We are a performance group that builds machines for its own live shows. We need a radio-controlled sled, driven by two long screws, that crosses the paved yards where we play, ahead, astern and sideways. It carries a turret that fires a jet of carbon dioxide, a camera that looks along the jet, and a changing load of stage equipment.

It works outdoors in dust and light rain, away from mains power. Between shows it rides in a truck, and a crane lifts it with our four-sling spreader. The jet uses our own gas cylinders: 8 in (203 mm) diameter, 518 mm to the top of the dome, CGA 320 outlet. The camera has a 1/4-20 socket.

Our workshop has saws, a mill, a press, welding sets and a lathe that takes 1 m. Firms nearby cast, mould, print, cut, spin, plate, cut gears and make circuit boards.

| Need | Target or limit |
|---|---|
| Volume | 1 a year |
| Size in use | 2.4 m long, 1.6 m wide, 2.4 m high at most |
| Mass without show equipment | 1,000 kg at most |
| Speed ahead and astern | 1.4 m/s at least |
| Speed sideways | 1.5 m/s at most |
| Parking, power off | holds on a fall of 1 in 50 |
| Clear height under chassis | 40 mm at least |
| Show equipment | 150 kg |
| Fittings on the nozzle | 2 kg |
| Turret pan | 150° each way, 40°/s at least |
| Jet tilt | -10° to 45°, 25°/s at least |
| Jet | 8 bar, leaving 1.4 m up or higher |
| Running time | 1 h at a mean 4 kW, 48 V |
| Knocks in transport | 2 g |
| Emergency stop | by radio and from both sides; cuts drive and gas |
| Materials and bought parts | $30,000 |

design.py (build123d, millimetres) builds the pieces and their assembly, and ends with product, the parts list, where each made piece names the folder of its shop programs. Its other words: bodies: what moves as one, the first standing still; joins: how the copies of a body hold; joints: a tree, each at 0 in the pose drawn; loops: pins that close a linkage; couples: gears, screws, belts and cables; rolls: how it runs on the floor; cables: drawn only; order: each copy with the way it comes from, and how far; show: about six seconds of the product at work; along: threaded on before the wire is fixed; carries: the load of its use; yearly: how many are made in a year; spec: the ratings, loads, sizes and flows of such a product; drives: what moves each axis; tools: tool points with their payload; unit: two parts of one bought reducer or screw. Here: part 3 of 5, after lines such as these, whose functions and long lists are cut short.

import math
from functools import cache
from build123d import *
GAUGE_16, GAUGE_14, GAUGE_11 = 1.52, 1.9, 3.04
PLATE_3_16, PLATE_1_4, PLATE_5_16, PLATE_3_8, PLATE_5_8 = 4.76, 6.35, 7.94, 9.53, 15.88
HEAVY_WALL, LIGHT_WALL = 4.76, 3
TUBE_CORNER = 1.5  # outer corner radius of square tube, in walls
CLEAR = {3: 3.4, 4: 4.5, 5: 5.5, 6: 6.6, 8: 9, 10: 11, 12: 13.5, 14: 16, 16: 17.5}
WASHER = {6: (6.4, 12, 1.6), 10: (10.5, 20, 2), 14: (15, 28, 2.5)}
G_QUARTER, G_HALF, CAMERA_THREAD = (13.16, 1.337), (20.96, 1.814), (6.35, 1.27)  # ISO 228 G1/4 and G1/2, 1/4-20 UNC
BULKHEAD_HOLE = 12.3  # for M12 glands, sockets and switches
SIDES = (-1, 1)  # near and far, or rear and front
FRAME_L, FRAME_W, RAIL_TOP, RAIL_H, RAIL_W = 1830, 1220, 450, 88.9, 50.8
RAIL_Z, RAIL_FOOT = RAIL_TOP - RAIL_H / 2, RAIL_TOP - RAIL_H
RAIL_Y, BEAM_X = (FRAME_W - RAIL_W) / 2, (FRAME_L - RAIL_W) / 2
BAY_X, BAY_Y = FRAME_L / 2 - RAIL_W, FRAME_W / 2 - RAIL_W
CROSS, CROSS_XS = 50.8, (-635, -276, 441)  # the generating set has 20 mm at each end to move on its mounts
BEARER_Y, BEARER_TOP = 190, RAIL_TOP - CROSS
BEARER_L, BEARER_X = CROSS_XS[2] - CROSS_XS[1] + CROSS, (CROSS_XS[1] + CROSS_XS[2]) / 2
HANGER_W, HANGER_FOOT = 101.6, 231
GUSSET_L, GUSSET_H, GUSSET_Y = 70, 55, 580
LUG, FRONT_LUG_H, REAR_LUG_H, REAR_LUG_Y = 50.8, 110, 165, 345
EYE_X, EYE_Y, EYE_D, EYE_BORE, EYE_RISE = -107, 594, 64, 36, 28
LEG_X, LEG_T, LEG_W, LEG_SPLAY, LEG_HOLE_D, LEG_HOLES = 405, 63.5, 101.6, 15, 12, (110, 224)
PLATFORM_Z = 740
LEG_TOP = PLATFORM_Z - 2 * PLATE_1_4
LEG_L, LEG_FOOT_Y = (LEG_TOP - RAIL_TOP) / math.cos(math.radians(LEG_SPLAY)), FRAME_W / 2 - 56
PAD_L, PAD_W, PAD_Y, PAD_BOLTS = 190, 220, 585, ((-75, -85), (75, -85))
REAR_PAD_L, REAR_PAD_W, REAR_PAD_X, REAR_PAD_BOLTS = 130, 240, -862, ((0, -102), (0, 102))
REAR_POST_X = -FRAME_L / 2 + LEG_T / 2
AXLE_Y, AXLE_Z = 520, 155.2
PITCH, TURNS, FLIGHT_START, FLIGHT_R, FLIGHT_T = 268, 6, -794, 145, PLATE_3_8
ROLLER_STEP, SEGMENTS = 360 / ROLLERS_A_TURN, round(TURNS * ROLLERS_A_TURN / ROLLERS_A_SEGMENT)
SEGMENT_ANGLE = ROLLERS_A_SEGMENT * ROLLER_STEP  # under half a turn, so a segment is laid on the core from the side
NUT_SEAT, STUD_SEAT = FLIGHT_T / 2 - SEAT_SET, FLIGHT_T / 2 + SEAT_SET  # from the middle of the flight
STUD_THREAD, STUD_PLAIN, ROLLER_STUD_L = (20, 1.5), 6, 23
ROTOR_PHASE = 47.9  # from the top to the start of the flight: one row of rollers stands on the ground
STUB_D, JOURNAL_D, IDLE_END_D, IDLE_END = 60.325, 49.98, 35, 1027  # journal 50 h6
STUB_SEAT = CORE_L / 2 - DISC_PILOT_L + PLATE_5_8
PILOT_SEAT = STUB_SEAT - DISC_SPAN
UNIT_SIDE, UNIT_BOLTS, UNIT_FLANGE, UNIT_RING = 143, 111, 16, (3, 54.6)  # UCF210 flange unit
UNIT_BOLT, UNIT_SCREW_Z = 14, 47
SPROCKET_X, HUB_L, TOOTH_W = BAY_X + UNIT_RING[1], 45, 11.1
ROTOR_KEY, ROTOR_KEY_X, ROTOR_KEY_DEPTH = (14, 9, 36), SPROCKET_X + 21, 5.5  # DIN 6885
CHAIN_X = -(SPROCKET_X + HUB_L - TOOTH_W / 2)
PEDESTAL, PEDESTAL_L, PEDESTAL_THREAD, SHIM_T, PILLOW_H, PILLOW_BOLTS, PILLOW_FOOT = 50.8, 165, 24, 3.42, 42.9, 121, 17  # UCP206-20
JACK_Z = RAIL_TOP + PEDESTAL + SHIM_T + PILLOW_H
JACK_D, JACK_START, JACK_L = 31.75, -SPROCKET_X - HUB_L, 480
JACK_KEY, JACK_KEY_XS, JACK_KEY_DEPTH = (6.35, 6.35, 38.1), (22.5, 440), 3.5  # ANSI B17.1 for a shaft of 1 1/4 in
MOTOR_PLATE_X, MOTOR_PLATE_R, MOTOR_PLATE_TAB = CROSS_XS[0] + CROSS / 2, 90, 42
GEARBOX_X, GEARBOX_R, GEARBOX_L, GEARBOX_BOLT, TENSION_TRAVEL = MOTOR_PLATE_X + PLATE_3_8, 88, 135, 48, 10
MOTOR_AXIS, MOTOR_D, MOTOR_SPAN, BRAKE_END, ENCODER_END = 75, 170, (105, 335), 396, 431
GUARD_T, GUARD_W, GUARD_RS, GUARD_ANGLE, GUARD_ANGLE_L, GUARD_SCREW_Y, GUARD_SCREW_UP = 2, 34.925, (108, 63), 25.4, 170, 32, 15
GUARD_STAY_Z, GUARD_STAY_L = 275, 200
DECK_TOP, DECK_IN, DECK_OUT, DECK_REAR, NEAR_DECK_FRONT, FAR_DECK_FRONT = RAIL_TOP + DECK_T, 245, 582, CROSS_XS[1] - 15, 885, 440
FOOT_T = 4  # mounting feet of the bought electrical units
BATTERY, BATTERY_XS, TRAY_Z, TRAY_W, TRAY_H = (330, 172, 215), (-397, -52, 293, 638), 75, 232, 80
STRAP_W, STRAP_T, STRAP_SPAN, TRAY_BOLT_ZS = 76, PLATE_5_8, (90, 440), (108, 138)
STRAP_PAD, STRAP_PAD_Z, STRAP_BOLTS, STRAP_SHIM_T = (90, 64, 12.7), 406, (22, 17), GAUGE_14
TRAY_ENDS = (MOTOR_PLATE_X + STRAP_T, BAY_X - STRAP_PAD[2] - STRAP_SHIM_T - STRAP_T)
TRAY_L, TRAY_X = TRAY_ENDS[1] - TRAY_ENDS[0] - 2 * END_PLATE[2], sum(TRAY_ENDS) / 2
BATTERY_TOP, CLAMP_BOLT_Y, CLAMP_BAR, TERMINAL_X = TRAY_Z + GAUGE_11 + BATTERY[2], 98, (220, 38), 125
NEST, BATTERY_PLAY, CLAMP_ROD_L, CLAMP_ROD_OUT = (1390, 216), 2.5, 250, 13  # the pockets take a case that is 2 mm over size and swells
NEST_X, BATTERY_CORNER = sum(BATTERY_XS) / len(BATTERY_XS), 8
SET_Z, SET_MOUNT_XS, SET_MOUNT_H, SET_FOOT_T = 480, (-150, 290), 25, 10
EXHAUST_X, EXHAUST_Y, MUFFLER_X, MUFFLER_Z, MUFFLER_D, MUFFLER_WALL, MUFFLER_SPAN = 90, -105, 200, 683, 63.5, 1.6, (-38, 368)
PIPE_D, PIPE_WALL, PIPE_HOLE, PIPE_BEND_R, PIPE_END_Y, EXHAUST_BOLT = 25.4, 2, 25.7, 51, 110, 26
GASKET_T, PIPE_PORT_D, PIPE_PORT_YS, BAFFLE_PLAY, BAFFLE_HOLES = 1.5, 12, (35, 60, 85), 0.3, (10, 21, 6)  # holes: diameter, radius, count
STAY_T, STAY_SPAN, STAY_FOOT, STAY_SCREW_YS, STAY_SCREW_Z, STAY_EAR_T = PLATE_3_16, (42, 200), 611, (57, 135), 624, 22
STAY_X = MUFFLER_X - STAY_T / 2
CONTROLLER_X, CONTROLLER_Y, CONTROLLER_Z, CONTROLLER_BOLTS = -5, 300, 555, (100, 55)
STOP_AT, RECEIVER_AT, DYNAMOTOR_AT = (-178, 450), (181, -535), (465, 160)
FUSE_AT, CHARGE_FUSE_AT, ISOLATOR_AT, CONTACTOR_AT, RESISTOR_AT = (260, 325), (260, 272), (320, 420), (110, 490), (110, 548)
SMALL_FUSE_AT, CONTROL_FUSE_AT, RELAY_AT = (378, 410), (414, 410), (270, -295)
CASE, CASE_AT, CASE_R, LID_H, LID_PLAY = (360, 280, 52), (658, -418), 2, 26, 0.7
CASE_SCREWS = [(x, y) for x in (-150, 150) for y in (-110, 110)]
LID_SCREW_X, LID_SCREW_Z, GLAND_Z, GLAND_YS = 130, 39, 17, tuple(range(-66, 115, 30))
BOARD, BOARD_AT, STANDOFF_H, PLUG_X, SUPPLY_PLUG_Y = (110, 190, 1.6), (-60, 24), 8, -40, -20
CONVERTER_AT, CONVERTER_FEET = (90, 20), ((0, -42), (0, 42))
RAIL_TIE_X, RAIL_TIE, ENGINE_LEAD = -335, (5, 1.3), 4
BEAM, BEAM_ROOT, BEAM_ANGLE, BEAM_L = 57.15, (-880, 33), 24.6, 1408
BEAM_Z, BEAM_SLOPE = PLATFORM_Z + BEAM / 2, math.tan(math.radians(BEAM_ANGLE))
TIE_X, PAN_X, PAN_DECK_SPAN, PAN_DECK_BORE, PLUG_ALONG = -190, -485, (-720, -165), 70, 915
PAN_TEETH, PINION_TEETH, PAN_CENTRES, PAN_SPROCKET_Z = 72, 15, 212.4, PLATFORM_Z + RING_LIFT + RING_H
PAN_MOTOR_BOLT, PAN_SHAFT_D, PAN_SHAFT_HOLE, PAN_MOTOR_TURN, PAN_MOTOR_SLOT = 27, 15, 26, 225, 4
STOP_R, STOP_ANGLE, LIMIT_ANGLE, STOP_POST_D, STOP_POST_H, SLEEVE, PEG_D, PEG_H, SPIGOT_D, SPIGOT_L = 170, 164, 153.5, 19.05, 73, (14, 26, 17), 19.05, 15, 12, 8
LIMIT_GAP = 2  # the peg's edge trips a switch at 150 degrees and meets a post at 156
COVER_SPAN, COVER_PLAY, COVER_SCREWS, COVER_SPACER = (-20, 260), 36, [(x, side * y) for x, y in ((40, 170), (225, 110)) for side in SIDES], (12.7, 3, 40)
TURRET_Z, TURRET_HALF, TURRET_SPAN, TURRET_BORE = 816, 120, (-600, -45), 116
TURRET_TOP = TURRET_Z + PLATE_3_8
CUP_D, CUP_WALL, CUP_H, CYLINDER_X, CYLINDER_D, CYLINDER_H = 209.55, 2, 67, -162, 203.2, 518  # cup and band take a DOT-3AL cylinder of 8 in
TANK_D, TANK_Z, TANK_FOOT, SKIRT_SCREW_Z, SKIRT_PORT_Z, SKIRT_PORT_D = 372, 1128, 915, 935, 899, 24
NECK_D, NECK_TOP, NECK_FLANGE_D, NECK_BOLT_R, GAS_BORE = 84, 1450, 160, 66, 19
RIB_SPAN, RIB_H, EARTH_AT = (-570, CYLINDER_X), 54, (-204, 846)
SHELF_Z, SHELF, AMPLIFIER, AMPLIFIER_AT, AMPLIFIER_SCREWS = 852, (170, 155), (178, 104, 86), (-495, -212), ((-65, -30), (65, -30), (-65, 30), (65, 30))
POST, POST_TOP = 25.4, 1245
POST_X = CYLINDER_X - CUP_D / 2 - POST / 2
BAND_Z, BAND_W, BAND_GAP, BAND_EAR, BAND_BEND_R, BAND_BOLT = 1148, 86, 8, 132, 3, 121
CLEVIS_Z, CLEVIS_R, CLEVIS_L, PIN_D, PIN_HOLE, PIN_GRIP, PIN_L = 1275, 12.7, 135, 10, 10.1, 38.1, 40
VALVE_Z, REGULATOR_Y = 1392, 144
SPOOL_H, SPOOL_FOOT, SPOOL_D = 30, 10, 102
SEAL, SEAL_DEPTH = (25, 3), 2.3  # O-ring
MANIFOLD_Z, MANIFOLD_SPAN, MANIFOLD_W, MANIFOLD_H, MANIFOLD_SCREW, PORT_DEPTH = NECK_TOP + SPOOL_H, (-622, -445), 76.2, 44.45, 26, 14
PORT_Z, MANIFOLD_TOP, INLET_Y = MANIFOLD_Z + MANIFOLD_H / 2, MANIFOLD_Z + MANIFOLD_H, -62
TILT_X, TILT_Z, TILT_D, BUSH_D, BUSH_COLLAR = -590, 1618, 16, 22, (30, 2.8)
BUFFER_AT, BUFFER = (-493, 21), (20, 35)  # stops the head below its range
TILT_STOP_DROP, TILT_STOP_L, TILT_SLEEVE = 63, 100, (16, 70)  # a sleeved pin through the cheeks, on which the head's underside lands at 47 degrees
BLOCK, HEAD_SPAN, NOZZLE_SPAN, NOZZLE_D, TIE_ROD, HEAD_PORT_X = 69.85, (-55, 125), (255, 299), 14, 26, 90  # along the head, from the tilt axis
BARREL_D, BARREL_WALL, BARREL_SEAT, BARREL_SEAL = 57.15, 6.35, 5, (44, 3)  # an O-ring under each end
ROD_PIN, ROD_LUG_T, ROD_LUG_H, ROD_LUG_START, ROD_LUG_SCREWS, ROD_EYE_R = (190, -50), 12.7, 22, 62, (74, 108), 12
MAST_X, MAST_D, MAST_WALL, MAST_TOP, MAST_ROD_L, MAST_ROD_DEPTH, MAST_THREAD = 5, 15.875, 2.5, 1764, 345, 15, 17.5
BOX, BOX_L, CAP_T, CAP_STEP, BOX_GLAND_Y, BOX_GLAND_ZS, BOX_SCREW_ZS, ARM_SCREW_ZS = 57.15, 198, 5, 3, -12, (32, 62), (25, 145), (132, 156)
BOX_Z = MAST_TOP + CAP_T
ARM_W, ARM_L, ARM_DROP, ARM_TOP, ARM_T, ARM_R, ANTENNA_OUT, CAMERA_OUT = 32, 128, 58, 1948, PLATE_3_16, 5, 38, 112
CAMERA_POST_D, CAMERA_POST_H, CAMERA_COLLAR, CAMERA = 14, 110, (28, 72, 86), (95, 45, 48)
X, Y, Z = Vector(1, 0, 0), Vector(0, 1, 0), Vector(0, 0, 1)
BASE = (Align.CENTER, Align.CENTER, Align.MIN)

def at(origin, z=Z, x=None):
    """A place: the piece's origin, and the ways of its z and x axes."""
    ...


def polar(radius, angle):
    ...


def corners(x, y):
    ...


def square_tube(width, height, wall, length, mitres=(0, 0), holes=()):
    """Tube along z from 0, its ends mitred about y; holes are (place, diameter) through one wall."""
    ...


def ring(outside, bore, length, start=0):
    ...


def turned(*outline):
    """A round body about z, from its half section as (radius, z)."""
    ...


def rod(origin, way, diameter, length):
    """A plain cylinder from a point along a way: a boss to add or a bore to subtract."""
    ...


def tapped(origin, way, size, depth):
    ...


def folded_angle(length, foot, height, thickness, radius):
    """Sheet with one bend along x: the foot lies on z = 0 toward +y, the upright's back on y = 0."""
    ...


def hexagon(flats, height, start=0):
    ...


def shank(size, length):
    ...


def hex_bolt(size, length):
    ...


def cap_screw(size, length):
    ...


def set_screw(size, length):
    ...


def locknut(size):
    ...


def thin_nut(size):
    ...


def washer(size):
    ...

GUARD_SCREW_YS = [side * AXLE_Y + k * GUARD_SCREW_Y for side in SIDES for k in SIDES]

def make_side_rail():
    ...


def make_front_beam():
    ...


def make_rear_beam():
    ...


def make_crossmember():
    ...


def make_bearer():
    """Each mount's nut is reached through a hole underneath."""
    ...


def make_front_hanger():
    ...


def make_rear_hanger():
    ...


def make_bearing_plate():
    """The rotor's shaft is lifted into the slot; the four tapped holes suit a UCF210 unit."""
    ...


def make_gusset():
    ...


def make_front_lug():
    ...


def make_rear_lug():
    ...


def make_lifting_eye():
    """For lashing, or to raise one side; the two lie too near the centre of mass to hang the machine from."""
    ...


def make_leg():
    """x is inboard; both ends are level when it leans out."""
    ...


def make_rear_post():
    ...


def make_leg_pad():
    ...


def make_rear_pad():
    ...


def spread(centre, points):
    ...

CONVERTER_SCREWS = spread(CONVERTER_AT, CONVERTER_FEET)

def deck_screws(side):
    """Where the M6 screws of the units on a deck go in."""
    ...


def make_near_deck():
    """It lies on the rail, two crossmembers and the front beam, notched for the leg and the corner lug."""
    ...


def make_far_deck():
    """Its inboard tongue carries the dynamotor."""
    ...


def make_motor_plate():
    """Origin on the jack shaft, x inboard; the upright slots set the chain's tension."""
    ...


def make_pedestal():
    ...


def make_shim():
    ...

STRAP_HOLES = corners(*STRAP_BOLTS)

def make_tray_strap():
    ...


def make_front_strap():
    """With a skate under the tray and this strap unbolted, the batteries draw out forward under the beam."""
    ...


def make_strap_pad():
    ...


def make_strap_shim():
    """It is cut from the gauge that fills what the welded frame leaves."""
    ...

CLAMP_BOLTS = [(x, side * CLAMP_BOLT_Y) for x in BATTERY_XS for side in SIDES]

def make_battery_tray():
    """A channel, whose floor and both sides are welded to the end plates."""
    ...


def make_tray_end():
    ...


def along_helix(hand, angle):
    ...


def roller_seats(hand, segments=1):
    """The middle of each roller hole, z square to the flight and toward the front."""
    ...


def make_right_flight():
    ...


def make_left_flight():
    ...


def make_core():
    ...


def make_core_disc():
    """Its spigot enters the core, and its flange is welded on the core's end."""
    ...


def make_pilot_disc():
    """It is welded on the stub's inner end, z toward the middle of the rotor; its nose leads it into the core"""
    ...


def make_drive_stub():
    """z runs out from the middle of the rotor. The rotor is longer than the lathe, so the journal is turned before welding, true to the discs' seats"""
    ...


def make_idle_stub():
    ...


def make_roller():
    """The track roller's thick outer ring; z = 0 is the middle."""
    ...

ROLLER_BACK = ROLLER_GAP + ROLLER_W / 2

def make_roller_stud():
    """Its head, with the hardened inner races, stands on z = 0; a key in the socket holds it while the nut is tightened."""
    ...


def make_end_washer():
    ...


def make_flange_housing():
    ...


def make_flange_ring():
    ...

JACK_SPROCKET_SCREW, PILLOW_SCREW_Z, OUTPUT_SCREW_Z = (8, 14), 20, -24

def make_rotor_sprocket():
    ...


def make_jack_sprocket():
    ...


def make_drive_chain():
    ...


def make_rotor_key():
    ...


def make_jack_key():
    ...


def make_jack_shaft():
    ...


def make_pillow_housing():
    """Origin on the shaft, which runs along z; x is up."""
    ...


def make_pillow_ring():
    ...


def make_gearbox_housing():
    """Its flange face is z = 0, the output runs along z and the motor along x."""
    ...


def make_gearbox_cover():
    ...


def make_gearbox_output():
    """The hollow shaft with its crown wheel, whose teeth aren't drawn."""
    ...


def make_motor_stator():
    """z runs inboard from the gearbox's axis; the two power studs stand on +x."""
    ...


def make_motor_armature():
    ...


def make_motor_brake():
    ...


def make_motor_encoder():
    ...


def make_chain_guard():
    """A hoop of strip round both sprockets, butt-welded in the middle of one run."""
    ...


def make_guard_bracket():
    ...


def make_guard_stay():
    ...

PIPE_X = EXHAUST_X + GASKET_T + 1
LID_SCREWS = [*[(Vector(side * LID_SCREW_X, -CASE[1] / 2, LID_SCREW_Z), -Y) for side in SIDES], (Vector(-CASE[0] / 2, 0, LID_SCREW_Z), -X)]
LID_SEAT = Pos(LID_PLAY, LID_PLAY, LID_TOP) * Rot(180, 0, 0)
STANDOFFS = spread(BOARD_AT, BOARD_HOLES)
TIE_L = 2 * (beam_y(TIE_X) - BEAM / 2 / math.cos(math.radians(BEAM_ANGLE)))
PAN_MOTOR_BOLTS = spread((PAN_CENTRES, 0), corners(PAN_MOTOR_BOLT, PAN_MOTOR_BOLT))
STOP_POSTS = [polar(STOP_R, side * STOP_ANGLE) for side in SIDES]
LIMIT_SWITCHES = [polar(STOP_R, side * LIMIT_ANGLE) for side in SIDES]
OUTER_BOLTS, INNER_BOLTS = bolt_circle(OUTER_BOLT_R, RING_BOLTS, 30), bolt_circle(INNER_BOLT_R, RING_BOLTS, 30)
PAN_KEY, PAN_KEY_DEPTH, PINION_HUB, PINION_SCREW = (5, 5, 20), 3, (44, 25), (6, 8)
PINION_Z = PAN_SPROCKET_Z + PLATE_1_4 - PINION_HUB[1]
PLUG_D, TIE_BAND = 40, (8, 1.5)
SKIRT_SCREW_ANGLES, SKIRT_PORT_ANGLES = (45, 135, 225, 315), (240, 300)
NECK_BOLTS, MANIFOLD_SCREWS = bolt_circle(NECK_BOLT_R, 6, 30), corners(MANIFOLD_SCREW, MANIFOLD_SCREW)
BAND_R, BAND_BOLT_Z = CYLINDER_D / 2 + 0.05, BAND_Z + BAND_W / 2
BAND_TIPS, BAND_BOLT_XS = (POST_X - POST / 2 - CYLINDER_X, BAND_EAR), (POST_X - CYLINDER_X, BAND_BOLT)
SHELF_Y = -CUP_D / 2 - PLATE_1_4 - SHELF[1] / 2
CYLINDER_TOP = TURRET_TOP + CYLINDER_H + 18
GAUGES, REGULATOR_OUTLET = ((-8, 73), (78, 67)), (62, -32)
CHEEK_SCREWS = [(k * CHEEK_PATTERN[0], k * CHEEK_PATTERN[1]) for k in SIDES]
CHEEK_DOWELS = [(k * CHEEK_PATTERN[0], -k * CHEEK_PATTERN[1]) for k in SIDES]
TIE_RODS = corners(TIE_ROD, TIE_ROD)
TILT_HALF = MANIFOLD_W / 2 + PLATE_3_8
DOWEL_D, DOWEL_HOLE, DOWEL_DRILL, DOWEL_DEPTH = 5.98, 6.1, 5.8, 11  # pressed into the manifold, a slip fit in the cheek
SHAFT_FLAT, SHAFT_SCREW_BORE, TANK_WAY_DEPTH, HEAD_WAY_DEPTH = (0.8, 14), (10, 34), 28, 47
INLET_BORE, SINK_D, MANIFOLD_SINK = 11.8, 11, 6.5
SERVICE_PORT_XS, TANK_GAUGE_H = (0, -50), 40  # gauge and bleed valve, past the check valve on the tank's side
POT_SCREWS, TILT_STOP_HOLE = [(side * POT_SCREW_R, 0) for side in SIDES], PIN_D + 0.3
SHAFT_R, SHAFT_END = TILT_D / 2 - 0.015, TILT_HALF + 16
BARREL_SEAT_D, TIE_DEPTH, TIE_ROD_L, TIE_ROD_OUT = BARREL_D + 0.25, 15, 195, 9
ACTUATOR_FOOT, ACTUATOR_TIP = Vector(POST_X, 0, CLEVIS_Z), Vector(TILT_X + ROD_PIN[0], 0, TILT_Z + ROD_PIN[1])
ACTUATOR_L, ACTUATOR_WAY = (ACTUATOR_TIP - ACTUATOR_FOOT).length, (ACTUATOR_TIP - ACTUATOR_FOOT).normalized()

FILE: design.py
def elbow(thread, body, stand, leg):
    """A swivel elbow: the male thread points to -z, the leg along x."""
    with BuildPart() as fitting:
        add(rod((0, 0, -10), Z, thread[0], 10))
        add(hexagon(body + 4, 8))
        Cylinder(body / 2, stand + body / 2 + 1, align=BASE)
        add(rod((0, 0, stand), X, body - 4, leg))
        add(rod((0, 0, -10), Z, body / 2, stand + 10 + body / 4 + 1), mode=Mode.SUBTRACT)
        add(rod((0, 0, stand), X, body / 2 - 1, leg), mode=Mode.SUBTRACT)
    return fitting.part


INLET_STAND, INLET_LEG, CHECK_L, RELIEF_X = -INLET_Y - MANIFOLD_W / 2, 140, 165, 35


@cache
def make_inlet_elbow():
    with BuildPart() as fitting:
        add(elbow(G_QUARTER, 18, INLET_STAND, INLET_LEG))
        add(rod((INLET_LEG, 0, INLET_STAND), X, G_QUARTER[0], 10))
        add(rod((INLET_LEG, 0, INLET_STAND), X, 8, 10), mode=Mode.SUBTRACT)
    return fitting.part


@cache
def make_outlet_elbow():
    """Its leg is the crimped ferrule of the hose."""
    return elbow(G_HALF, 24, 30, 40)


@cache
def make_check_valve():
    """Along z from its female port, with a side port on +x and a crimped hose end."""
    with BuildPart() as valve:
        add(turned((0, 0), (11, 0), (11, 60), (8, 64), (8, CHECK_L - 25), (6, CHECK_L - 25), (6, CHECK_L), (0, CHECK_L)))
        add(hexagon(32, 36, RELIEF_X - 18))
        add(rod((0, 0, RELIEF_X), X, 22, 26))
        Hole(4)
        add(rod((0, 0, 0), Z, G_QUARTER[0], 12), mode=Mode.SUBTRACT)
        add(rod((0, 0, RELIEF_X), X, 6, 26), mode=Mode.SUBTRACT)
        add(rod((26, 0, RELIEF_X), -X, G_QUARTER[0], 12), mode=Mode.SUBTRACT)
    return valve.part


@cache
def make_relief_valve():
    with BuildPart() as valve:
        add(turned((0, -10), (G_QUARTER[0] / 2, -10), (G_QUARTER[0] / 2, 0), (12, 0), (12, 28), (4, 32), (4, 38), (0, 38)))
        add(hexagon(27, 14))
        add(rod((0, 0, -10), Z, 6, 32), mode=Mode.SUBTRACT)
        add(rod((0, 0, 20), X, 5, 14), mode=Mode.SUBTRACT)
    return valve.part


@cache
def make_tank_gauge():
    with BuildPart() as gauge:
        add(turned((0, -10), (G_QUARTER[0] / 2, -10), (G_QUARTER[0] / 2, 0), (7, 0), (7, 13), (27, 13), (27, TANK_GAUGE_H), (24, TANK_GAUGE_H), (24, TANK_GAUGE_H - 3), (0, TANK_GAUGE_H - 3)))
        add(hexagon(19, 10))
        add(rod((0, 0, -10), Z, 3, 20), mode=Mode.SUBTRACT)
    return gauge.part


@cache
def make_bleed_valve():
    """Drawn shut, with its lever across the bore; it blows off through the silencer on its end."""
    with BuildPart() as valve:
        add(turned((0, -10), (G_QUARTER[0] / 2, -10), (G_QUARTER[0] / 2, 0), (8, 0), (8, 60), (6, 64), (0, 64)))
        add(hexagon(20, 42))
        add(rod((0, 0, 30), Y, 9, 18))
        with Locations((-5, 19, 30)):
            Box(38, 5, 10, align=(Align.MIN, Align.CENTER, Align.CENTER))
        add(rod((0, 0, -10), Z, 8, 34), mode=Mode.SUBTRACT)
        add(rod((0, 0, 36), Z, 8, 28), mode=Mode.SUBTRACT)
    return valve.part


@cache
def make_solenoid_valve():
    """Its male outlet points to -z, the crimped hose end to +z and the coil along y."""
    with BuildPart() as valve:
        add(turned((0, -10), (G_HALF[0] / 2, -10), (G_HALF[0] / 2, 0), (14, 0), (14, 78), (10, 82), (10, 100), (0, 100)))
        add(hexagon(28, 10))
        with Locations((0, 2, 48)):
            Box(40, 38, 44)
        add(rod((0, 21, 48), Y, 38, 36))
        Hole(6)
    return valve.part


@cache
def make_mast():
    return ring(MAST_D, MAST_D - 2 * MAST_WALL, MAST_TOP - TILT_Z - BLOCK / 2)


@cache
def make_mast_rod():
    return shank(10, MAST_ROD_L)


@cache
def make_mast_box():
    """The transmitter is screwed inside its front wall; the two glands and the camera arm are on the rear one."""
    holes = [*[(at((-BOX / 2, BOX_GLAND_Y, z), -X), BULKHEAD_HOLE) for z in BOX_GLAND_ZS], *[(at((-BOX / 2, 0, z), -X), CLEAR[5]) for z in ARM_SCREW_ZS],
             *[(at((BOX / 2, 0, z), X), CLEAR[3]) for z in BOX_SCREW_ZS]]
    return square_tube(BOX, BOX, LIGHT_WALL, BOX_L, holes=holes)


CAP_PLUG, CAP_HOLE = BOX - 2 * LIGHT_WALL - 0.5, 10.5


@cache
def make_box_cap():
    with BuildPart() as cap:
        with BuildSketch():
            RectangleRounded(BOX - 1, BOX - 1, TUBE_CORNER * LIGHT_WALL)
        extrude(amount=-CAP_T)
        with BuildSketch():
            RectangleRounded(CAP_PLUG, CAP_PLUG, 3)
        extrude(amount=CAP_STEP)
        Hole(CAP_HOLE / 2)
    return cap.part


@cache
def make_video_transmitter():
    """It stands against the wall at x = 0."""
    with BuildPart() as module:
        with Locations((0, 0, BOX_SCREW_ZS[0] - 10)):
            Box(16, 42, BOX_SCREW_ZS[1] - BOX_SCREW_ZS[0] + 20, align=(Align.MAX, Align.CENTER, Align.MIN))
        for z in BOX_SCREW_ZS:
            add(rod((0, 0, z), -X, 3, 8), mode=Mode.SUBTRACT)
    return module.part


@cache
def make_camera_arm():
    """Drawn as it is folded; on the mast its long leg is on top and points to the rear."""
    with BuildPart() as arm:
        add(folded_angle(ARM_W, ARM_L, ARM_DROP, ARM_T, ARM_R))
        with Locations((0, ANTENNA_OUT)):
            Hole(BULKHEAD_HOLE / 2)
        with Locations((0, CAMERA_OUT)):
            Hole(CLEAR[6] / 2)
        with Locations(*[at((0, 0, ARM_TOP - BOX_Z - z), Y) for z in ARM_SCREW_ZS]):
            Hole(CLEAR[5] / 2)
    return arm.part


@cache
def make_antenna():
    """A whip on a bulkhead socket, which passes through the arm."""
    return turned((0, -38), (5, -38), (5, -14), (6, -14), (6, 0), (10, 0), (10, 12), (5, 16), (4, 74), (0, 76))


STUD_L, CAMERA_POST_THREAD = 7, 14
CAMERA_POST_OUTLINE = [(CAMERA_THREAD[0] / 2 - 0.8, CAMERA_POST_H + STUD_L), (CAMERA_THREAD[0] / 2, CAMERA_POST_H + STUD_L - 0.8), (CAMERA_THREAD[0] / 2, CAMERA_POST_H),
                       (CAMERA_POST_D / 2, CAMERA_POST_H), (CAMERA_POST_D / 2, CAMERA_COLLAR[2]), (CAMERA_COLLAR[0] / 2, CAMERA_COLLAR[2])]


@cache
def make_camera_post():
    """A collar to grip it by, and a 1/4-20 stud for the camera."""
    with BuildPart() as post:
        add(turned((0, CAMERA_POST_H + STUD_L), *CAMERA_POST_OUTLINE, (CAMERA_COLLAR[0] / 2, CAMERA_COLLAR[1]), (CAMERA_POST_D / 2, CAMERA_COLLAR[1]), (CAMERA_POST_D / 2, 0), (0, 0)))
        add(tapped((0, 0, 0), Z, 6, CAMERA_POST_THREAD), mode=Mode.SUBTRACT)
    return post.part


CAMERA_SOCKETS = (-30, 8)


@cache
def make_camera():
    with BuildPart() as camera:
        Box(*CAMERA, align=BASE)
        fillet(camera.edges().filter_by(Axis.X), 4)
        with BuildSketch(Plane.YZ.offset(CAMERA[0] / 2 - 12)):  # seam of the front bezel
            with Locations((0, CAMERA[2] / 2)):
                Rectangle(CAMERA[1] + 2, CAMERA[2] + 2)
                RectangleRounded(CAMERA[1] - 2, CAMERA[2] - 2, 3, mode=Mode.SUBTRACT)
        extrude(amount=1, mode=Mode.SUBTRACT)
        add(rod((CAMERA[0] / 2, 0, CAMERA[2] / 2), X, 30, 16))
        add(rod((CAMERA[0] / 2 + 16, 0, CAMERA[2] / 2), -X, 22, 4), mode=Mode.SUBTRACT)
        for x in CAMERA_SOCKETS:
            add(rod((x, -CAMERA[1] / 2, CAMERA[2] / 2), -Y, 15, 14))
        add(rod((0, 0, 0), Z, CAMERA_THREAD[0], 8), mode=Mode.SUBTRACT)
    return camera.part


# ================================================================ where each copy stands
FLIP = Rot(180, 0, 0)
ROTORS = [Pos(0, side * AXLE_Y, AXLE_Z) * Rot(-side * ROTOR_PHASE, 0, 0) * at((0, 0, 0), X, Z) for side in SIDES]
SEATS = [rotor * Pos(0, 0, FLIGHT_START) * seat for rotor, side in zip(ROTORS, SIDES) for seat in roller_seats(-side, SEGMENTS)]
REAR_ENDS, FRONT_ENDS = ([at((0, side * AXLE_Y, AXLE_Z), end * X, Z) for side in SIDES] for end in SIDES)
ENDS = REAR_ENDS + FRONT_ENDS
UNITS = [end * Pos(0, 0, BAY_X) for end in ENDS]
JACKS = [at((JACK_START, side * AXLE_Y, JACK_Z), X, Z) for side in SIDES]
JACK_SPROCKETS = [at((-SPROCKET_X, side * AXLE_Y, JACK_Z), -X, Z) for side in SIDES]
PILLOWS = [at((-BEAM_X, side * AXLE_Y, JACK_Z), X, Z) for side in SIDES]
PILLOW_HOLES = [at((-BEAM_X, side * AXLE_Y + k * PILLOW_BOLTS / 2, JACK_Z - PILLOW_H + PILLOW_FOOT)) for side, k in corners(1, 1)]
GEARBOXES = [at((GEARBOX_X, side * AXLE_Y, JACK_Z), X, -side * Y) for side in SIDES]
OUTPUTS = [at((GEARBOX_X, side * AXLE_Y, JACK_Z), X, Z) for side in SIDES]
MOTORS = [at((GEARBOX_X + MOTOR_AXIS, side * AXLE_Y, JACK_Z), -side * Y, X) for side in SIDES]
CONTROLLERS = [at((CONTROLLER_X, side * CONTROLLER_Y, CONTROLLER_Z), side * Y, -side * X) for side in SIDES]
PADS = [at((LEG_X, side * PAD_Y, LEG_TOP), Z, side * X) for side in SIDES]
REAR_PAD = at((REAR_PAD_X, 0, LEG_TOP))
PAD_HOLES = [pad * Pos(x, y) for pad in PADS for x, y in PAD_BOLTS] + [REAR_PAD * Pos(x, y) for x, y in REAR_PAD_BOLTS]
BEAMS = [at((BEAM_ROOT[0], side * BEAM_ROOT[1], BEAM_Z), Vector(polar(1, side * BEAM_ANGLE)), Vector(polar(1, side * BEAM_ANGLE + 90))) for side in SIDES]
TRAY_HOLES = [at((x, 0, z), side * X) for x, side in zip(TRAY_ENDS, SIDES) for z in TRAY_BOLT_ZS]
SET_MOUNTS = [at((x, side * BEARER_Y, BEARER_TOP)) for x in SET_MOUNT_XS for side in SIDES]
STOPS = [at((STOP_AT[0], side * STOP_AT[1], DECK_TOP)) for side in SIDES]
CASE_PLACE = at((*CASE_AT, DECK_TOP))
LID_HOLES = [CASE_PLACE * at(*screw) for screw in LID_SCREWS]
GLAND_HOLES = [CASE_PLACE * at((-CASE[0] / 2, y, GLAND_Z), -X) for y in GLAND_YS]
PAN, PAN_MOTOR = at((PAN_X, 0, PLATFORM_Z)), at((PAN_X + PAN_CENTRES, 0, PLATFORM_Z - PLATE_3_8))
PINION = at((PAN_X + PAN_CENTRES, 0, PINION_Z))
TURRET, HEAD = at((PAN_X, 0, TURRET_TOP)), at((TILT_X, 0, TILT_Z))
ACROSS_HEAD = at((TILT_X, 0, TILT_Z), -Y, X)
MAST_BOX = at((TILT_X + MAST_X, 0, BOX_Z))
ARM = at((TILT_X + MAST_X - BOX / 2, 0, ARM_TOP), -Z, -Y)
CAMERA_FOOT = at((TILT_X + MAST_X - BOX / 2 - CAMERA_OUT, 0, ARM_TOP))
CHECK_VALVE = at((PAN_X + INLET_LEG, INLET_Y, PORT_Z), X, -Z)
PINS = [at(point, -Y) for point in (ACTUATOR_FOOT, ACTUATOR_TIP)]
POST_HOLE, BAND_HOLE = (at((CYLINDER_X + x, 0, BAND_BOLT_Z), -Y) for x in BAND_BOLT_XS)
TILT_STOP = at((TILT_X, 0, TILT_Z - TILT_STOP_DROP), -Y)


def up(places, height):
    return [place * Pos(0, 0, height) for place in places]


def under(places, depth):
    """For a nut or screw on the far side."""
    return [place * Pos(0, 0, -depth) * FLIP for place in places]


def pattern(places, points, height=0):
    return [place * Pos(x, y, height) for place in places for x, y in points]


def radial(places, way, radius, z):
    """For a set screw in a hub."""
    return [place * at(way * radius + Z * z, way, Z) for place in places]


ACTUATOR_AXES = (ACTUATOR_WAY, Y.cross(ACTUATOR_WAY))
REGULATOR = at((CYLINDER_X, REGULATOR_Y, VALVE_Z))
EXHAUST = at((EXHAUST_X + GASKET_T, EXHAUST_Y, MUFFLER_Z), X, Y)
MANIFOLD = at((PAN_X, 0, MANIFOLD_Z))
GAUGE_PORT, BLEED_PORT = (at((PAN_X + x, MANIFOLD_W / 2, PORT_Z), Y, -X) for x in SERVICE_PORT_XS)
CHEEKS = [at((TILT_X, side * MANIFOLD_W / 2, TILT_Z), side * Y, -side * X) for side in SIDES]
BOX_GLANDS = [MAST_BOX * at((-BOX / 2, BOX_GLAND_Y, z), -X, Z) for z in BOX_GLAND_ZS]
EARTH = at((EARTH_AT[0], -CUP_D / 2 - PLATE_1_4, EARTH_AT[1]), -Y)
AMPLIFIER_PLACE = at((*AMPLIFIER_AT, SHELF_Z + PLATE_3_16))
CONTROLLER_HOLES = pattern(CONTROLLERS, corners(*CONTROLLER_BOLTS))
GEARBOX_HOLES = under(pattern(GEARBOXES, corners(GEARBOX_BOLT, GEARBOX_BOLT)), PLATE_3_8)
HOME = [Location()]

PLACES = {
    # frame
    "Side rail": [at((side * BEAM_X, side * RAIL_Y, RAIL_Z), -side * X, -side * Y) for side in SIDES],
    "Front beam": [at((BEAM_X, -RAIL_Y, RAIL_Z), Y, -X)],
    "Rear beam": [at((-BEAM_X, RAIL_Y, RAIL_Z), -Y, X)],
    "Crossmember": [at((x, -BAY_Y, RAIL_TOP - CROSS / 2), Y, -X) for x in CROSS_XS],
    "Bearer": [at((BEARER_X - BEARER_L / 2, side * BEARER_Y, BEARER_TOP - CROSS / 2), X, Y) for side in SIDES],
    "Rear hanger": [at((-BEAM_X, side * AXLE_Y, HANGER_FOOT)) for side in SIDES],
    "Front hanger": [at((BEAM_X, side * AXLE_Y, HANGER_FOOT)) for side in SIDES],
    "Bearing plate": [at((end * BAY_X, side * AXLE_Y, AXLE_Z), -end * X, -end * Y) for end, side in corners(1, 1)],
    "Gusset": [at((end * (BAY_X - PLATE_5_8), side * GUSSET_Y - end * PLATE_3_8 / 2, RAIL_FOOT), end * Y, -end * X) for end, side in corners(1, 1)],
    "Front lug": [at((BEAM_X, side * RAIL_Y, RAIL_TOP), Z, side * Y) for side in SIDES],
    "Rear lug": [at((-BEAM_X, side * REAR_LUG_Y, RAIL_TOP), Z, side * Y) for side in SIDES],
    "Lifting eye": [at((EYE_X, side * EYE_Y + PLATE_3_8 / 2, RAIL_TOP), -Y) for side in SIDES],
    "Leg": [at((LEG_X, side * LEG_FOOT_Y, RAIL_TOP), (0, *polar(1, 90 - side * LEG_SPLAY)), (0, *polar(1, 90 + side * (90 - LEG_SPLAY)))) for side in SIDES],
    "Rear post": [at((REAR_POST_X, 0, RAIL_TOP))],
    "Leg pad": PADS + up(PADS, PLATE_1_4),
    "Rear pad": [REAR_PAD, REAR_PAD * Pos(0, 0, PLATE_1_4)],
    "Pad bolt": up(PAD_HOLES, 2 * PLATE_1_4),
    "Pad nut": under(PAD_HOLES, 0),
    "Near deck": [at((0, 0, RAIL_TOP))],
    "Far deck": [at((0, 0, RAIL_TOP))],

    "Motor plate": [at((MOTOR_PLATE_X + (side > 0) * PLATE_3_8, side * AXLE_Y, JACK_Z), -side * X, -side * Y) for side in SIDES],
    "Pedestal": [at((-BEAM_X, side * AXLE_Y, RAIL_TOP + PEDESTAL), Z, Y) for side in SIDES],
    "Tray strap": [at((MOTOR_PLATE_X, 0, 0), X, Y)],
    "Strap pad": [at((BAY_X - STRAP_PAD[2], 0, STRAP_PAD_Z), X, Y)],
    # rotors
    "Core": ROTORS,
    "Right flight": [ROTORS[0] * Pos(0, 0, FLIGHT_START) * along_helix(1, k * SEGMENT_ANGLE) for k in range(SEGMENTS)],
    "Left flight": [ROTORS[1] * Pos(0, 0, FLIGHT_START) * along_helix(-1, k * SEGMENT_ANGLE) for k in range(SEGMENTS)],
    "Core disc": up(ENDS, STUB_SEAT - PLATE_5_8),
    "Pilot disc": under(ENDS, -PILOT_SEAT),
    "Drive stub": REAR_ENDS,
    "Idle stub": FRONT_ENDS,
    "Roller": under(SEATS, STUD_SEAT + ROLLER_BACK),
    "Roller stud": under(SEATS, STUD_SEAT),
    "Roller nut": [seat * Pos(0, 0, NUT_SEAT) * Rot(0, 0, 30) for seat in SEATS],
    "Flange bearing housing": UNITS,
    "Flange bearing ring": UNITS,
    "Flange bearing set screw": radial(UNITS, Y, JOURNAL_D / 2 + 8, UNIT_SCREW_Z),  # each unit comes with two, and one is drawn
    "Flange bolt": pattern(UNITS, corners(UNIT_BOLTS / 2, UNIT_BOLTS / 2), UNIT_FLANGE),
    "Rotor key": up(REAR_ENDS, ROTOR_KEY_X),
    "Rotor sprocket": up(REAR_ENDS, SPROCKET_X),
    "End washer": up(REAR_ENDS, SPROCKET_X + HUB_L),
    "End bolt, thread lock": up(REAR_ENDS, SPROCKET_X + HUB_L + PLATE_5_16),
    # rotor drives
    "Gearbox housing": GEARBOXES,
    "Gearbox cover": GEARBOXES,
    "Gearbox output": OUTPUTS,
    "Motor stator": MOTORS,
    "Motor armature": MOTORS,
    "Motor brake": MOTORS,
    "Motor encoder": MOTORS,
    "Gearbox washer": GEARBOX_HOLES,
    "Gearbox bolt": up(GEARBOX_HOLES, WASHER[10][2]),
    "Jack shaft": JACKS,
    "Jack key": [jack * Pos(0, 0, z) for z in JACK_KEY_XS for jack in JACKS],
    "Jack set screw": radial(OUTPUTS, Y, JACK_D / 2 + 12, OUTPUT_SCREW_Z) + radial(JACK_SPROCKETS, -X, JACK_D / 2 + 12, JACK_SPROCKET_SCREW[1]),
    "Shim": [at((-BEAM_X, side * AXLE_Y, RAIL_TOP + PEDESTAL), Z, Y) for side in SIDES],
    "Pillow block housing": PILLOWS,
    "Pillow block ring": PILLOWS,
    "Pillow block set screw": radial(PILLOWS, X, JACK_D / 2 + 8, PILLOW_SCREW_Z),  # each unit comes with two, and one is drawn
    "Pillow block washer": PILLOW_HOLES,
    "Pillow block bolt": up(PILLOW_HOLES, WASHER[UNIT_BOLT][2]),
    "Jack sprocket": JACK_SPROCKETS,
    "Drive chain": [at((CHAIN_X, side * AXLE_Y, AXLE_Z), X, Z) for side in SIDES],
    "Chain guard": [at((-FRAME_L / 2 - GUARD_ANGLE - GUARD_W / 2, side * AXLE_Y, AXLE_Z), X, Z) for side in SIDES],
    "Guard bracket": [at((-FRAME_L / 2, side * AXLE_Y, RAIL_Z - GUARD_SCREW_UP), Y, -X) for side in SIDES],
    "Guard stay": [at((-FRAME_L / 2, side * AXLE_Y, GUARD_STAY_Z - GUARD_SCREW_UP), Y, -X) for side in SIDES],
    "Guard screw, thread lock": [at((-FRAME_L / 2 - LIGHT_WALL, y, z), -X) for z in (RAIL_Z, GUARD_STAY_Z) for y in GUARD_SCREW_YS],
    # power and control
    "Battery tray": [at((TRAY_X, 0, TRAY_Z))],
    "Tray end": [at((x, 0, 0), -end * X, -end * Y) for x, end in zip(TRAY_ENDS, SIDES)],
    "Front strap": [at((TRAY_ENDS[1], 0, 0), X, Y)],
    "Strap shim": [at((TRAY_ENDS[1] + STRAP_T, 0, STRAP_PAD_Z), X, Y)],
    "Strap bolt": [at((TRAY_ENDS[1], y, STRAP_PAD_Z + z), -X) for y, z in STRAP_HOLES],
    "Battery nest": [at((NEST_X, 0, TRAY_Z + GAUGE_11))],
    "Nest liner": [at((x, 0, TRAY_Z + GAUGE_11)) for x in BATTERY_XS],
    "Battery": [at((x, 0, TRAY_Z + GAUGE_11)) for x in BATTERY_XS],
    "Clamp bar": [at((x, 0, BATTERY_TOP), Z, Y) for x in BATTERY_XS],
    "Clamp rod": [at((x, y, TRAY_Z - CLAMP_ROD_OUT + CLAMP_ROD_L)) for x, y in CLAMP_BOLTS],
    "Clamp nut": [at((x, y, z), way) for z, way in ((TRAY_Z, -Z), (BATTERY_TOP + PLATE_1_4, Z)) for x, y in CLAMP_BOLTS],
    "Tray bolt": up(TRAY_HOLES, STRAP_T),
    "Engine mount": SET_MOUNTS,
    "Engine mount nut": under(SET_MOUNTS, HEAVY_WALL),
    "Engine bolt": up(SET_MOUNTS, SET_MOUNT_H + SET_FOOT_T),
    "Engine": HOME,
    "Air cleaner": HOME,
    "Generator": HOME,
    "Generator end bell": [at((366, 0, SET_Z), X)],
    "Exhaust flange": [EXHAUST],
    "Exhaust screw": pattern([EXHAUST], [(side * EXHAUST_BOLT, 0) for side in SIDES], PLATE_1_4),
    "Exhaust pipe": [at((PIPE_X, EXHAUST_Y, MUFFLER_Z))],
    "Muffler tube": [at((MUFFLER_X, MUFFLER_SPAN[0], MUFFLER_Z), Y)],
    "Muffler cap": [at((MUFFLER_X, y, MUFFLER_Z), side * Y) for y, side in zip(MUFFLER_SPAN, SIDES)],
    "Muffler baffle": [at((MUFFLER_X, PIPE_END_Y, MUFFLER_Z), Y)],
    "Muffler stay": [at((STAY_X, 0, 0), X, Y)],
    "Stay screw": [at((STAY_X + STAY_T, y, STAY_SCREW_Z), X) for y in STAY_SCREW_YS],
    "Exhaust gasket": up([EXHAUST], -GASKET_T),
    "Controller plate": [at((CONTROLLER_X, side * (CONTROLLER_Y - PLATE_3_16), DECK_TOP), Z, side * X) for side in SIDES],
    "Motor controller": CONTROLLERS,
    "Controller screw": up(CONTROLLER_HOLES, 6),
    "Controller nut": under(CONTROLLER_HOLES, PLATE_3_16),
    "Deck screw, thread lock": [at((x, y, DECK_TOP + (PLATE_3_16 if k < 2 else FOOT_T))) for side in SIDES for k, (x, y) in enumerate(deck_screws(side))],
    "Stop station": STOPS,
    "Emergency stop button": up(STOPS, 62),
    "Radio receiver": [at((*RECEIVER_AT, DECK_TOP))],
    "Dynamotor": [at((*DYNAMOTOR_AT, DECK_TOP))],
    "Main fuse": [at((*FUSE_AT, DECK_TOP))],
    "Dynamotor fuse": [at((*SMALL_FUSE_AT, DECK_TOP))],
    "Isolator switch": [at((*ISOLATOR_AT, DECK_TOP))],
    "Main contactor": [at((*CONTACTOR_AT, DECK_TOP))],
    "Charge fuse": [at((*CHARGE_FUSE_AT, DECK_TOP))],
    "Control fuse": [at((*CONTROL_FUSE_AT, DECK_TOP))],
    "Precharge resistor": [at((*RESISTOR_AT, DECK_TOP))],
    "Turret relay": [at((*RELAY_AT, DECK_TOP))],
    "Rail tie": [at((RAIL_TIE_X, -RAIL_Y, RAIL_Z), X, Y)],
    "Case": [CASE_PLACE],
    "Case lid": [CASE_PLACE * LID_SEAT],
    "Case screw, thread lock": pattern([CASE_PLACE], CASE_SCREWS, GAUGE_16),
    "Converter screw, thread lock": pattern([CASE_PLACE], CONVERTER_SCREWS, GAUGE_16 + FOOT_T),
    "Clinch nut": under(LID_HOLES, GAUGE_16),
    "Lid screw": up(LID_HOLES, GAUGE_16),
    "Case gland": GLAND_HOLES,
    "Case gland nut": under(GLAND_HOLES, GAUGE_16),
    "Standoff": pattern([CASE_PLACE], STANDOFFS),
    "Control board": pattern([CASE_PLACE], [BOARD_AT], STANDOFF_H),
    "Board screw": pattern([CASE_PLACE], STANDOFFS, STANDOFF_H + BOARD[2]),
    "Converter": pattern([CASE_PLACE], [CONVERTER_AT], GAUGE_16),
    # platform and pan drive
    "Platform beam": BEAMS,
    "Platform tie": [at((TIE_X, TIE_L / 2, BEAM_Z), -Y, X)],
    "Pan deck": up([PAN], -PLATE_3_8),
    "Stop post": pattern([PAN], STOP_POSTS),
    "Stop sleeve": pattern([PAN], STOP_POSTS, STOP_POST_H - SLEEVE[2]),
    "Limit switch": pattern([PAN], LIMIT_SWITCHES, TURRET_Z - PEG_H - LIMIT_GAP - PLATFORM_Z),
    "Limit switch nut": pattern([PAN], LIMIT_SWITCHES) + under(pattern([PAN], LIMIT_SWITCHES), PLATE_3_8),
    "Slewing bearing outer ring": [PAN],
    "Slewing bearing inner ring": [PAN],
    "Slewing bearing bolt, thread lock": under(pattern([PAN], OUTER_BOLTS), PLATE_3_8),
    "Pan gearmotor": [PAN_MOTOR],
    "Pan gearmotor output": [PAN_MOTOR],
    "Pan potentiometer": [PAN_MOTOR],
    "Pan gearmotor bolt": pattern([PAN], PAN_MOTOR_BOLTS),
    "Pan pinion": [PINION],
    "Pinion set screw": radial([PINION], -X, PAN_SHAFT_D / 2 + 12, PINION_SCREW[1]),
    "Pan chain": [at((PAN_X, 0, PAN_SPROCKET_Z + PLATE_1_4 / 2))],
    "Cover spacer": pattern([PAN], COVER_SCREWS),
    "Pan cover": up([PAN], COVER_SPACER[2]),
    "Cover screw": pattern([PAN], COVER_SCREWS, COVER_SPACER[2] + GAUGE_14),
    "Deck grommet": up([PAN], -PLATE_3_8),
    "Turret plug": [BEAMS[0] * Pos(0, (BEAM + PLUG_D) / 2, PLUG_ALONG)],
    "Cable tie": [BEAMS[0] * Pos(0, 0, PLUG_ALONG - 24)],
    # turret
    "Pan sprocket": [at((PAN_X, 0, PAN_SPROCKET_Z))],
    "Turret hub": [at((PAN_X, 0, PAN_SPROCKET_Z + PLATE_1_4))],
    "Turret plate": [at((PAN_X, 0, TURRET_Z))],
    "Turret screw": pattern([TURRET], INNER_BOLTS),
    "Stop peg": [at((PAN_X + STOP_R, 0, TURRET_Z), -Z)],
    "Turret rib": [at((RIB_SPAN[1], side * (CUP_D + PLATE_1_4) / 2 + PLATE_1_4 / 2, TURRET_TOP), -Y) for side in SIDES],
    "Earth washer": [EARTH],
    "Earth bolt": up([EARTH], WASHER[6][2]),
    "Tank skirt": [TURRET],
    "Skirt screw, thread lock": [at((PAN_X, 0, SKIRT_SCREW_Z), polar(1, angle), Z) * Pos(0, 0, CUP_D / 2) for angle in SKIRT_SCREW_ANGLES],
    "Grommet": [at((PAN_X, 0, SKIRT_PORT_Z), polar(1, angle), Z) * Pos(0, 0, (CUP_D - LIGHT_WALL) / 2) for angle in SKIRT_PORT_ANGLES],
    "Cylinder cup": [at((CYLINDER_X, 0, TURRET_TOP))],
    "Turret post": [at((POST_X, 0, TURRET_TOP))],
    "Cylinder band": [at((CYLINDER_X, 0, BAND_Z + BAND_W), -Z), at((CYLINDER_X, 0, BAND_Z))],
    "Post bolt": up([POST_HOLE], PIN_GRIP / 2 + GAUGE_11),
    "Band bolt": up([BAND_HOLE], BAND_GAP / 2 + GAUGE_11),
    "Band nut": under([BAND_HOLE], BAND_GAP / 2 + GAUGE_11) + under([POST_HOLE], PIN_GRIP / 2 + GAUGE_11),
    "Clevis lug": [at((POST_X, side * (POST + PLATE_1_4) / 2 + PLATE_1_4 / 2, CLEVIS_Z), -Y) for side in SIDES],
    "Amplifier shelf": [at((AMPLIFIER_AT[0], SHELF_Y, SHELF_Z))],
    "Turret amplifier": [AMPLIFIER_PLACE],
    "Amplifier screw, thread lock": under(pattern([AMPLIFIER_PLACE], AMPLIFIER_SCREWS), PLATE_3_16),
    "Round tank": [at((PAN_X, 0, TANK_Z))],
    "Gas cylinder": [at((CYLINDER_X, 0, TURRET_TOP))],
    "Cylinder valve": [at((CYLINDER_X, 0, CYLINDER_TOP))],
    "Cylinder handle": [at((CYLINDER_X, 0, CYLINDER_TOP))],
    "Regulator": [REGULATOR],
    "Gauge dial": [REGULATOR * at((14, y, z), X) for y, z in GAUGES],
    "Lever valve": [REGULATOR * Pos(0, *REGULATOR_OUTLET)],
    "Neck spool": [at((PAN_X, 0, NECK_TOP))],
    "Neck screw": pattern([at((PAN_X, 0, NECK_TOP))], NECK_BOLTS, SPOOL_FOOT),
    "O-ring": [at((PAN_X, 0, NECK_TOP + SEAL_DEPTH / 2)), at((PAN_X, 0, MANIFOLD_Z - SEAL_DEPTH / 2))],
    "Manifold": [MANIFOLD],
    "Manifold screw": pattern([MANIFOLD], MANIFOLD_SCREWS, MANIFOLD_H - MANIFOLD_SINK),
    "Inlet elbow": [at((PAN_X, -MANIFOLD_W / 2, PORT_Z), -Y)],
    "Check valve": [CHECK_VALVE],
    "Relief valve": [CHECK_VALVE * at((26, 0, RELIEF_X), X)],
    "Outlet elbow": [at((MANIFOLD_SPAN[0], 0, PORT_Z), -X, -Z)],
    "Rubber buffer": [at((*BUFFER_AT, MANIFOLD_TOP))],
    "Tank gauge": [GAUGE_PORT],
    "Tank gauge dial": up([GAUGE_PORT], TANK_GAUGE_H - 3),
    "Bleed valve": [BLEED_PORT],
    "Tilt stop sleeve": [TILT_STOP],
    "Tilt stop washer": up([TILT_STOP], TILT_HALF) + under([TILT_STOP], TILT_HALF),
    "Tilt stop pin": up([TILT_STOP], TILT_HALF + WASHER[PIN_D][2]),
    "Tilt stop nut": under([TILT_STOP], TILT_STOP_L - TILT_HALF - WASHER[PIN_D][2]),
    "Cheek": CHEEKS,
    "Cheek screw": pattern(CHEEKS, spread((0, PORT_Z - TILT_Z), CHEEK_SCREWS), PLATE_3_8),
    "Cheek dowel": pattern(CHEEKS, spread((0, PORT_Z - TILT_Z), CHEEK_DOWELS), -DOWEL_DEPTH + 0.5),
    "Tilt bush": CHEEKS,
    "Tilt potentiometer": up([ACROSS_HEAD], TILT_HALF),
    "Potentiometer rotor": up([ACROSS_HEAD], TILT_HALF),
    "Potentiometer screw": pattern([ACROSS_HEAD], POT_SCREWS, TILT_HALF + 4),
    "Tilt actuator": [at(ACTUATOR_FOOT, *ACTUATOR_AXES)],
    "Tilt actuator rod": [at(ACTUATOR_TIP, *ACTUATOR_AXES)],
    "Actuator washer": up(PINS, PIN_GRIP / 2),
    "Actuator pin": up(PINS, PIN_GRIP / 2 + WASHER[PIN_D][2]),
    "Actuator nut": under(PINS, PIN_GRIP / 2),
    # head and mast
    "Head block": [HEAD],
    "Tilt shaft": [ACROSS_HEAD],
    "Tilt set screw": [HEAD * at((SHAFT_FLAT[0] - SHAFT_R - 12, 0, 0), -X)],
    "Barrel": [HEAD * at((HEAD_SPAN[1] - BARREL_SEAT, 0, 0), X)],
    "Barrel O-ring": [HEAD * at((x + side * (BARREL_SEAT + SEAL_DEPTH / 2), 0, 0), X) for x, side in zip((HEAD_SPAN[1], NOZZLE_SPAN[0]), SIDES)],
    "Nozzle block": [HEAD * at((NOZZLE_SPAN[0], 0, 0), X)],
    "Tie rod": [HEAD * at((NOZZLE_SPAN[1] + TIE_ROD_OUT, y, z), X) for y, z in TIE_RODS],
    "Tie nut": [HEAD * at((NOZZLE_SPAN[1], y, z), X) for y, z in TIE_RODS],
    "Rod lug": up([ACROSS_HEAD], -ROD_LUG_T / 2),
    "Rod lug screw": [HEAD * at((x, 0, -BLOCK / 2 - ROD_LUG_H), -Z) for x in ROD_LUG_SCREWS],
    "Solenoid valve": [HEAD * at((HEAD_PORT_X, BLOCK / 2, 0), Y, -X)],
    "Mast": [HEAD * Pos(MAST_X, 0, BLOCK / 2)],
    "Mast rod": [HEAD * Pos(MAST_X, 0, BLOCK / 2 - MAST_ROD_DEPTH + MAST_ROD_L)],
    "Mast nut": up([MAST_BOX], BOX_L + CAP_T),
    "Mast box": [MAST_BOX],
    "Box cap": [MAST_BOX, *under([MAST_BOX], -BOX_L)],
    "Box gland": BOX_GLANDS,
    "Box gland nut": under(BOX_GLANDS, LIGHT_WALL),
    "Video transmitter": [MAST_BOX * Pos(BOX / 2 - LIGHT_WALL, 0, 0)],
    "Transmitter screw": [MAST_BOX * at((BOX / 2, 0, z), X) for z in BOX_SCREW_ZS],
    "Camera arm": [ARM],
    "Arm screw": [MAST_BOX * at((-BOX / 2 - ARM_T, 0, z), -X) for z in ARM_SCREW_ZS],
    "Arm nut": [MAST_BOX * at((LIGHT_WALL - BOX / 2, 0, z), X) for z in ARM_SCREW_ZS],
    "Antenna": under([ARM * Pos(0, ANTENNA_OUT)], 0),
    "Antenna nut": [ARM * Pos(0, ANTENNA_OUT, ARM_T)],
    "Camera post": [CAMERA_FOOT],
    "Camera post screw, thread lock": under([CAMERA_FOOT], ARM_T),
    "Camera": up([CAMERA_FOOT], CAMERA_POST_H),
}

if __name__ == "__main__":
    assembly = Compound(children=[
        *[place * make_side_rail() for place in PLACES["Side rail"]],  # Side rail
        *[place * make_front_beam() for place in PLACES["Front beam"]],  # Front beam
        *[place * make_rear_beam() for place in PLACES["Rear beam"]],  # Rear beam
        *[place * make_crossmember() for place in PLACES["Crossmember"]],  # Crossmember
        *[place * make_bearer() for place in PLACES["Bearer"]],  # Bearer
        *[place * make_rear_hanger() for place in PLACES["Rear hanger"]],  # Rear hanger
        *[place * make_front_hanger() for place in PLACES["Front hanger"]],  # Front hanger
        *[place * make_bearing_plate() for place in PLACES["Bearing plate"]],  # Bearing plate
        *[place * make_gusset() for place in PLACES["Gusset"]],  # Gusset
        *[place * make_front_lug() for place in PLACES["Front lug"]],  # Front lug
        *[place * make_rear_lug() for place in PLACES["Rear lug"]],  # Rear lug
        *[place * make_lifting_eye() for place in PLACES["Lifting eye"]],  # Lifting eye
        *[place * make_leg() for place in PLACES["Leg"]],  # Leg
        *[place * make_rear_post() for place in PLACES["Rear post"]],  # Rear post
        *[place * make_leg_pad() for place in PLACES["Leg pad"]],  # Leg pad
        *[place * make_rear_pad() for place in PLACES["Rear pad"]],  # Rear pad
        *[place * hex_bolt(12, 30) for place in PLACES["Pad bolt"]],  # Pad bolt
        *[place * locknut(12) for place in PLACES["Pad nut"]],  # Pad nut
        *[place * make_near_deck() for place in PLACES["Near deck"]],  # Near deck
        *[place * make_far_deck() for place in PLACES["Far deck"]],  # Far deck
        *[place * make_motor_plate() for place in PLACES["Motor plate"]],  # Motor plate
        *[place * make_pedestal() for place in PLACES["Pedestal"]],  # Pedestal
        *[place * make_tray_strap() for place in PLACES["Tray strap"]],  # Tray strap
        *[place * make_strap_pad() for place in PLACES["Strap pad"]],  # Strap pad
        *[place * make_core() for place in PLACES["Core"]],  # Core
        *[place * make_right_flight() for place in PLACES["Right flight"]],  # Right flight
        *[place * make_left_flight() for place in PLACES["Left flight"]],  # Left flight
        *[place * make_core_disc() for place in PLACES["Core disc"]],  # Core disc
        *[place * make_pilot_disc() for place in PLACES["Pilot disc"]],  # Pilot disc
        *[place * make_drive_stub() for place in PLACES["Drive stub"]],  # Drive stub
        *[place * make_idle_stub() for place in PLACES["Idle stub"]],  # Idle stub
        *[place * make_roller() for place in PLACES["Roller"]],  # Roller
        *[place * make_roller_stud() for place in PLACES["Roller stud"]],  # Roller stud
        *[place * thin_nut(STUD_THREAD[0]) for place in PLACES["Roller nut"]],  # Roller nut
        *[place * make_flange_housing() for place in PLACES["Flange bearing housing"]],  # Flange bearing housing
        *[place * make_flange_ring() for place in PLACES["Flange bearing ring"]],  # Flange bearing ring
        *[place * set_screw(8, 8) for place in PLACES["Flange bearing set screw"]],  # Flange bearing set screw
        *[place * hex_bolt(UNIT_BOLT, 30) for place in PLACES["Flange bolt"]],  # Flange bolt
        *[place * make_rotor_key() for place in PLACES["Rotor key"]],  # Rotor key
        *[place * make_rotor_sprocket() for place in PLACES["Rotor sprocket"]],  # Rotor sprocket
        *[place * make_end_washer() for place in PLACES["End washer"]],  # End washer
        *[place * hex_bolt(16, 30) for place in PLACES["End bolt, thread lock"]],  # End bolt, thread lock
        *[place * make_gearbox_housing() for place in PLACES["Gearbox housing"]],  # Gearbox housing
        *[place * make_gearbox_cover() for place in PLACES["Gearbox cover"]],  # Gearbox cover
        *[place * make_gearbox_output() for place in PLACES["Gearbox output"]],  # Gearbox output
        *[place * make_motor_stator() for place in PLACES["Motor stator"]],  # Motor stator
        *[place * make_motor_armature() for place in PLACES["Motor armature"]],  # Motor armature
        *[place * make_motor_brake() for place in PLACES["Motor brake"]],  # Motor brake
        *[place * make_motor_encoder() for place in PLACES["Motor encoder"]],  # Motor encoder
        *[place * washer(10) for place in PLACES["Gearbox washer"]],  # Gearbox washer
        *[place * hex_bolt(10, 30) for place in PLACES["Gearbox bolt"]],  # Gearbox bolt
        *[place * make_jack_shaft() for place in PLACES["Jack shaft"]],  # Jack shaft
        *[place * make_jack_key() for place in PLACES["Jack key"]],  # Jack key
        *[place * set_screw(8, 12) for place in PLACES["Jack set screw"]],  # Jack set screw
        *[place * make_shim() for place in PLACES["Shim"]],  # Shim
        *[place * make_pillow_housing() for place in PLACES["Pillow block housing"]],  # Pillow block housing
        *[place * make_pillow_ring() for place in PLACES["Pillow block ring"]],  # Pillow block ring
        *[place * set_screw(6, 8) for place in PLACES["Pillow block set screw"]],  # Pillow block set screw
        *[place * washer(UNIT_BOLT) for place in PLACES["Pillow block washer"]],  # Pillow block washer
        *[place * hex_bolt(UNIT_BOLT, 40) for place in PLACES["Pillow block bolt"]],  # Pillow block bolt
        *[place * make_jack_sprocket() for place in PLACES["Jack sprocket"]],  # Jack sprocket
        *[place * make_drive_chain() for place in PLACES["Drive chain"]],  # Drive chain
        *[place * make_chain_guard() for place in PLACES["Chain guard"]],  # Chain guard
        *[place * make_guard_bracket() for place in PLACES["Guard bracket"]],  # Guard bracket
        *[place * make_guard_stay() for place in PLACES["Guard stay"]],  # Guard stay
        *[place * cap_screw(5, 8) for place in PLACES["Guard screw, thread lock"]],  # Guard screw, thread lock
        *[place * make_battery_tray() for place in PLACES["Battery tray"]],  # Battery tray
        *[place * make_tray_end() for place in PLACES["Tray end"]],  # Tray end
        *[place * make_front_strap() for place in PLACES["Front strap"]],  # Front strap
        *[place * make_strap_shim() for place in PLACES["Strap shim"]],  # Strap shim
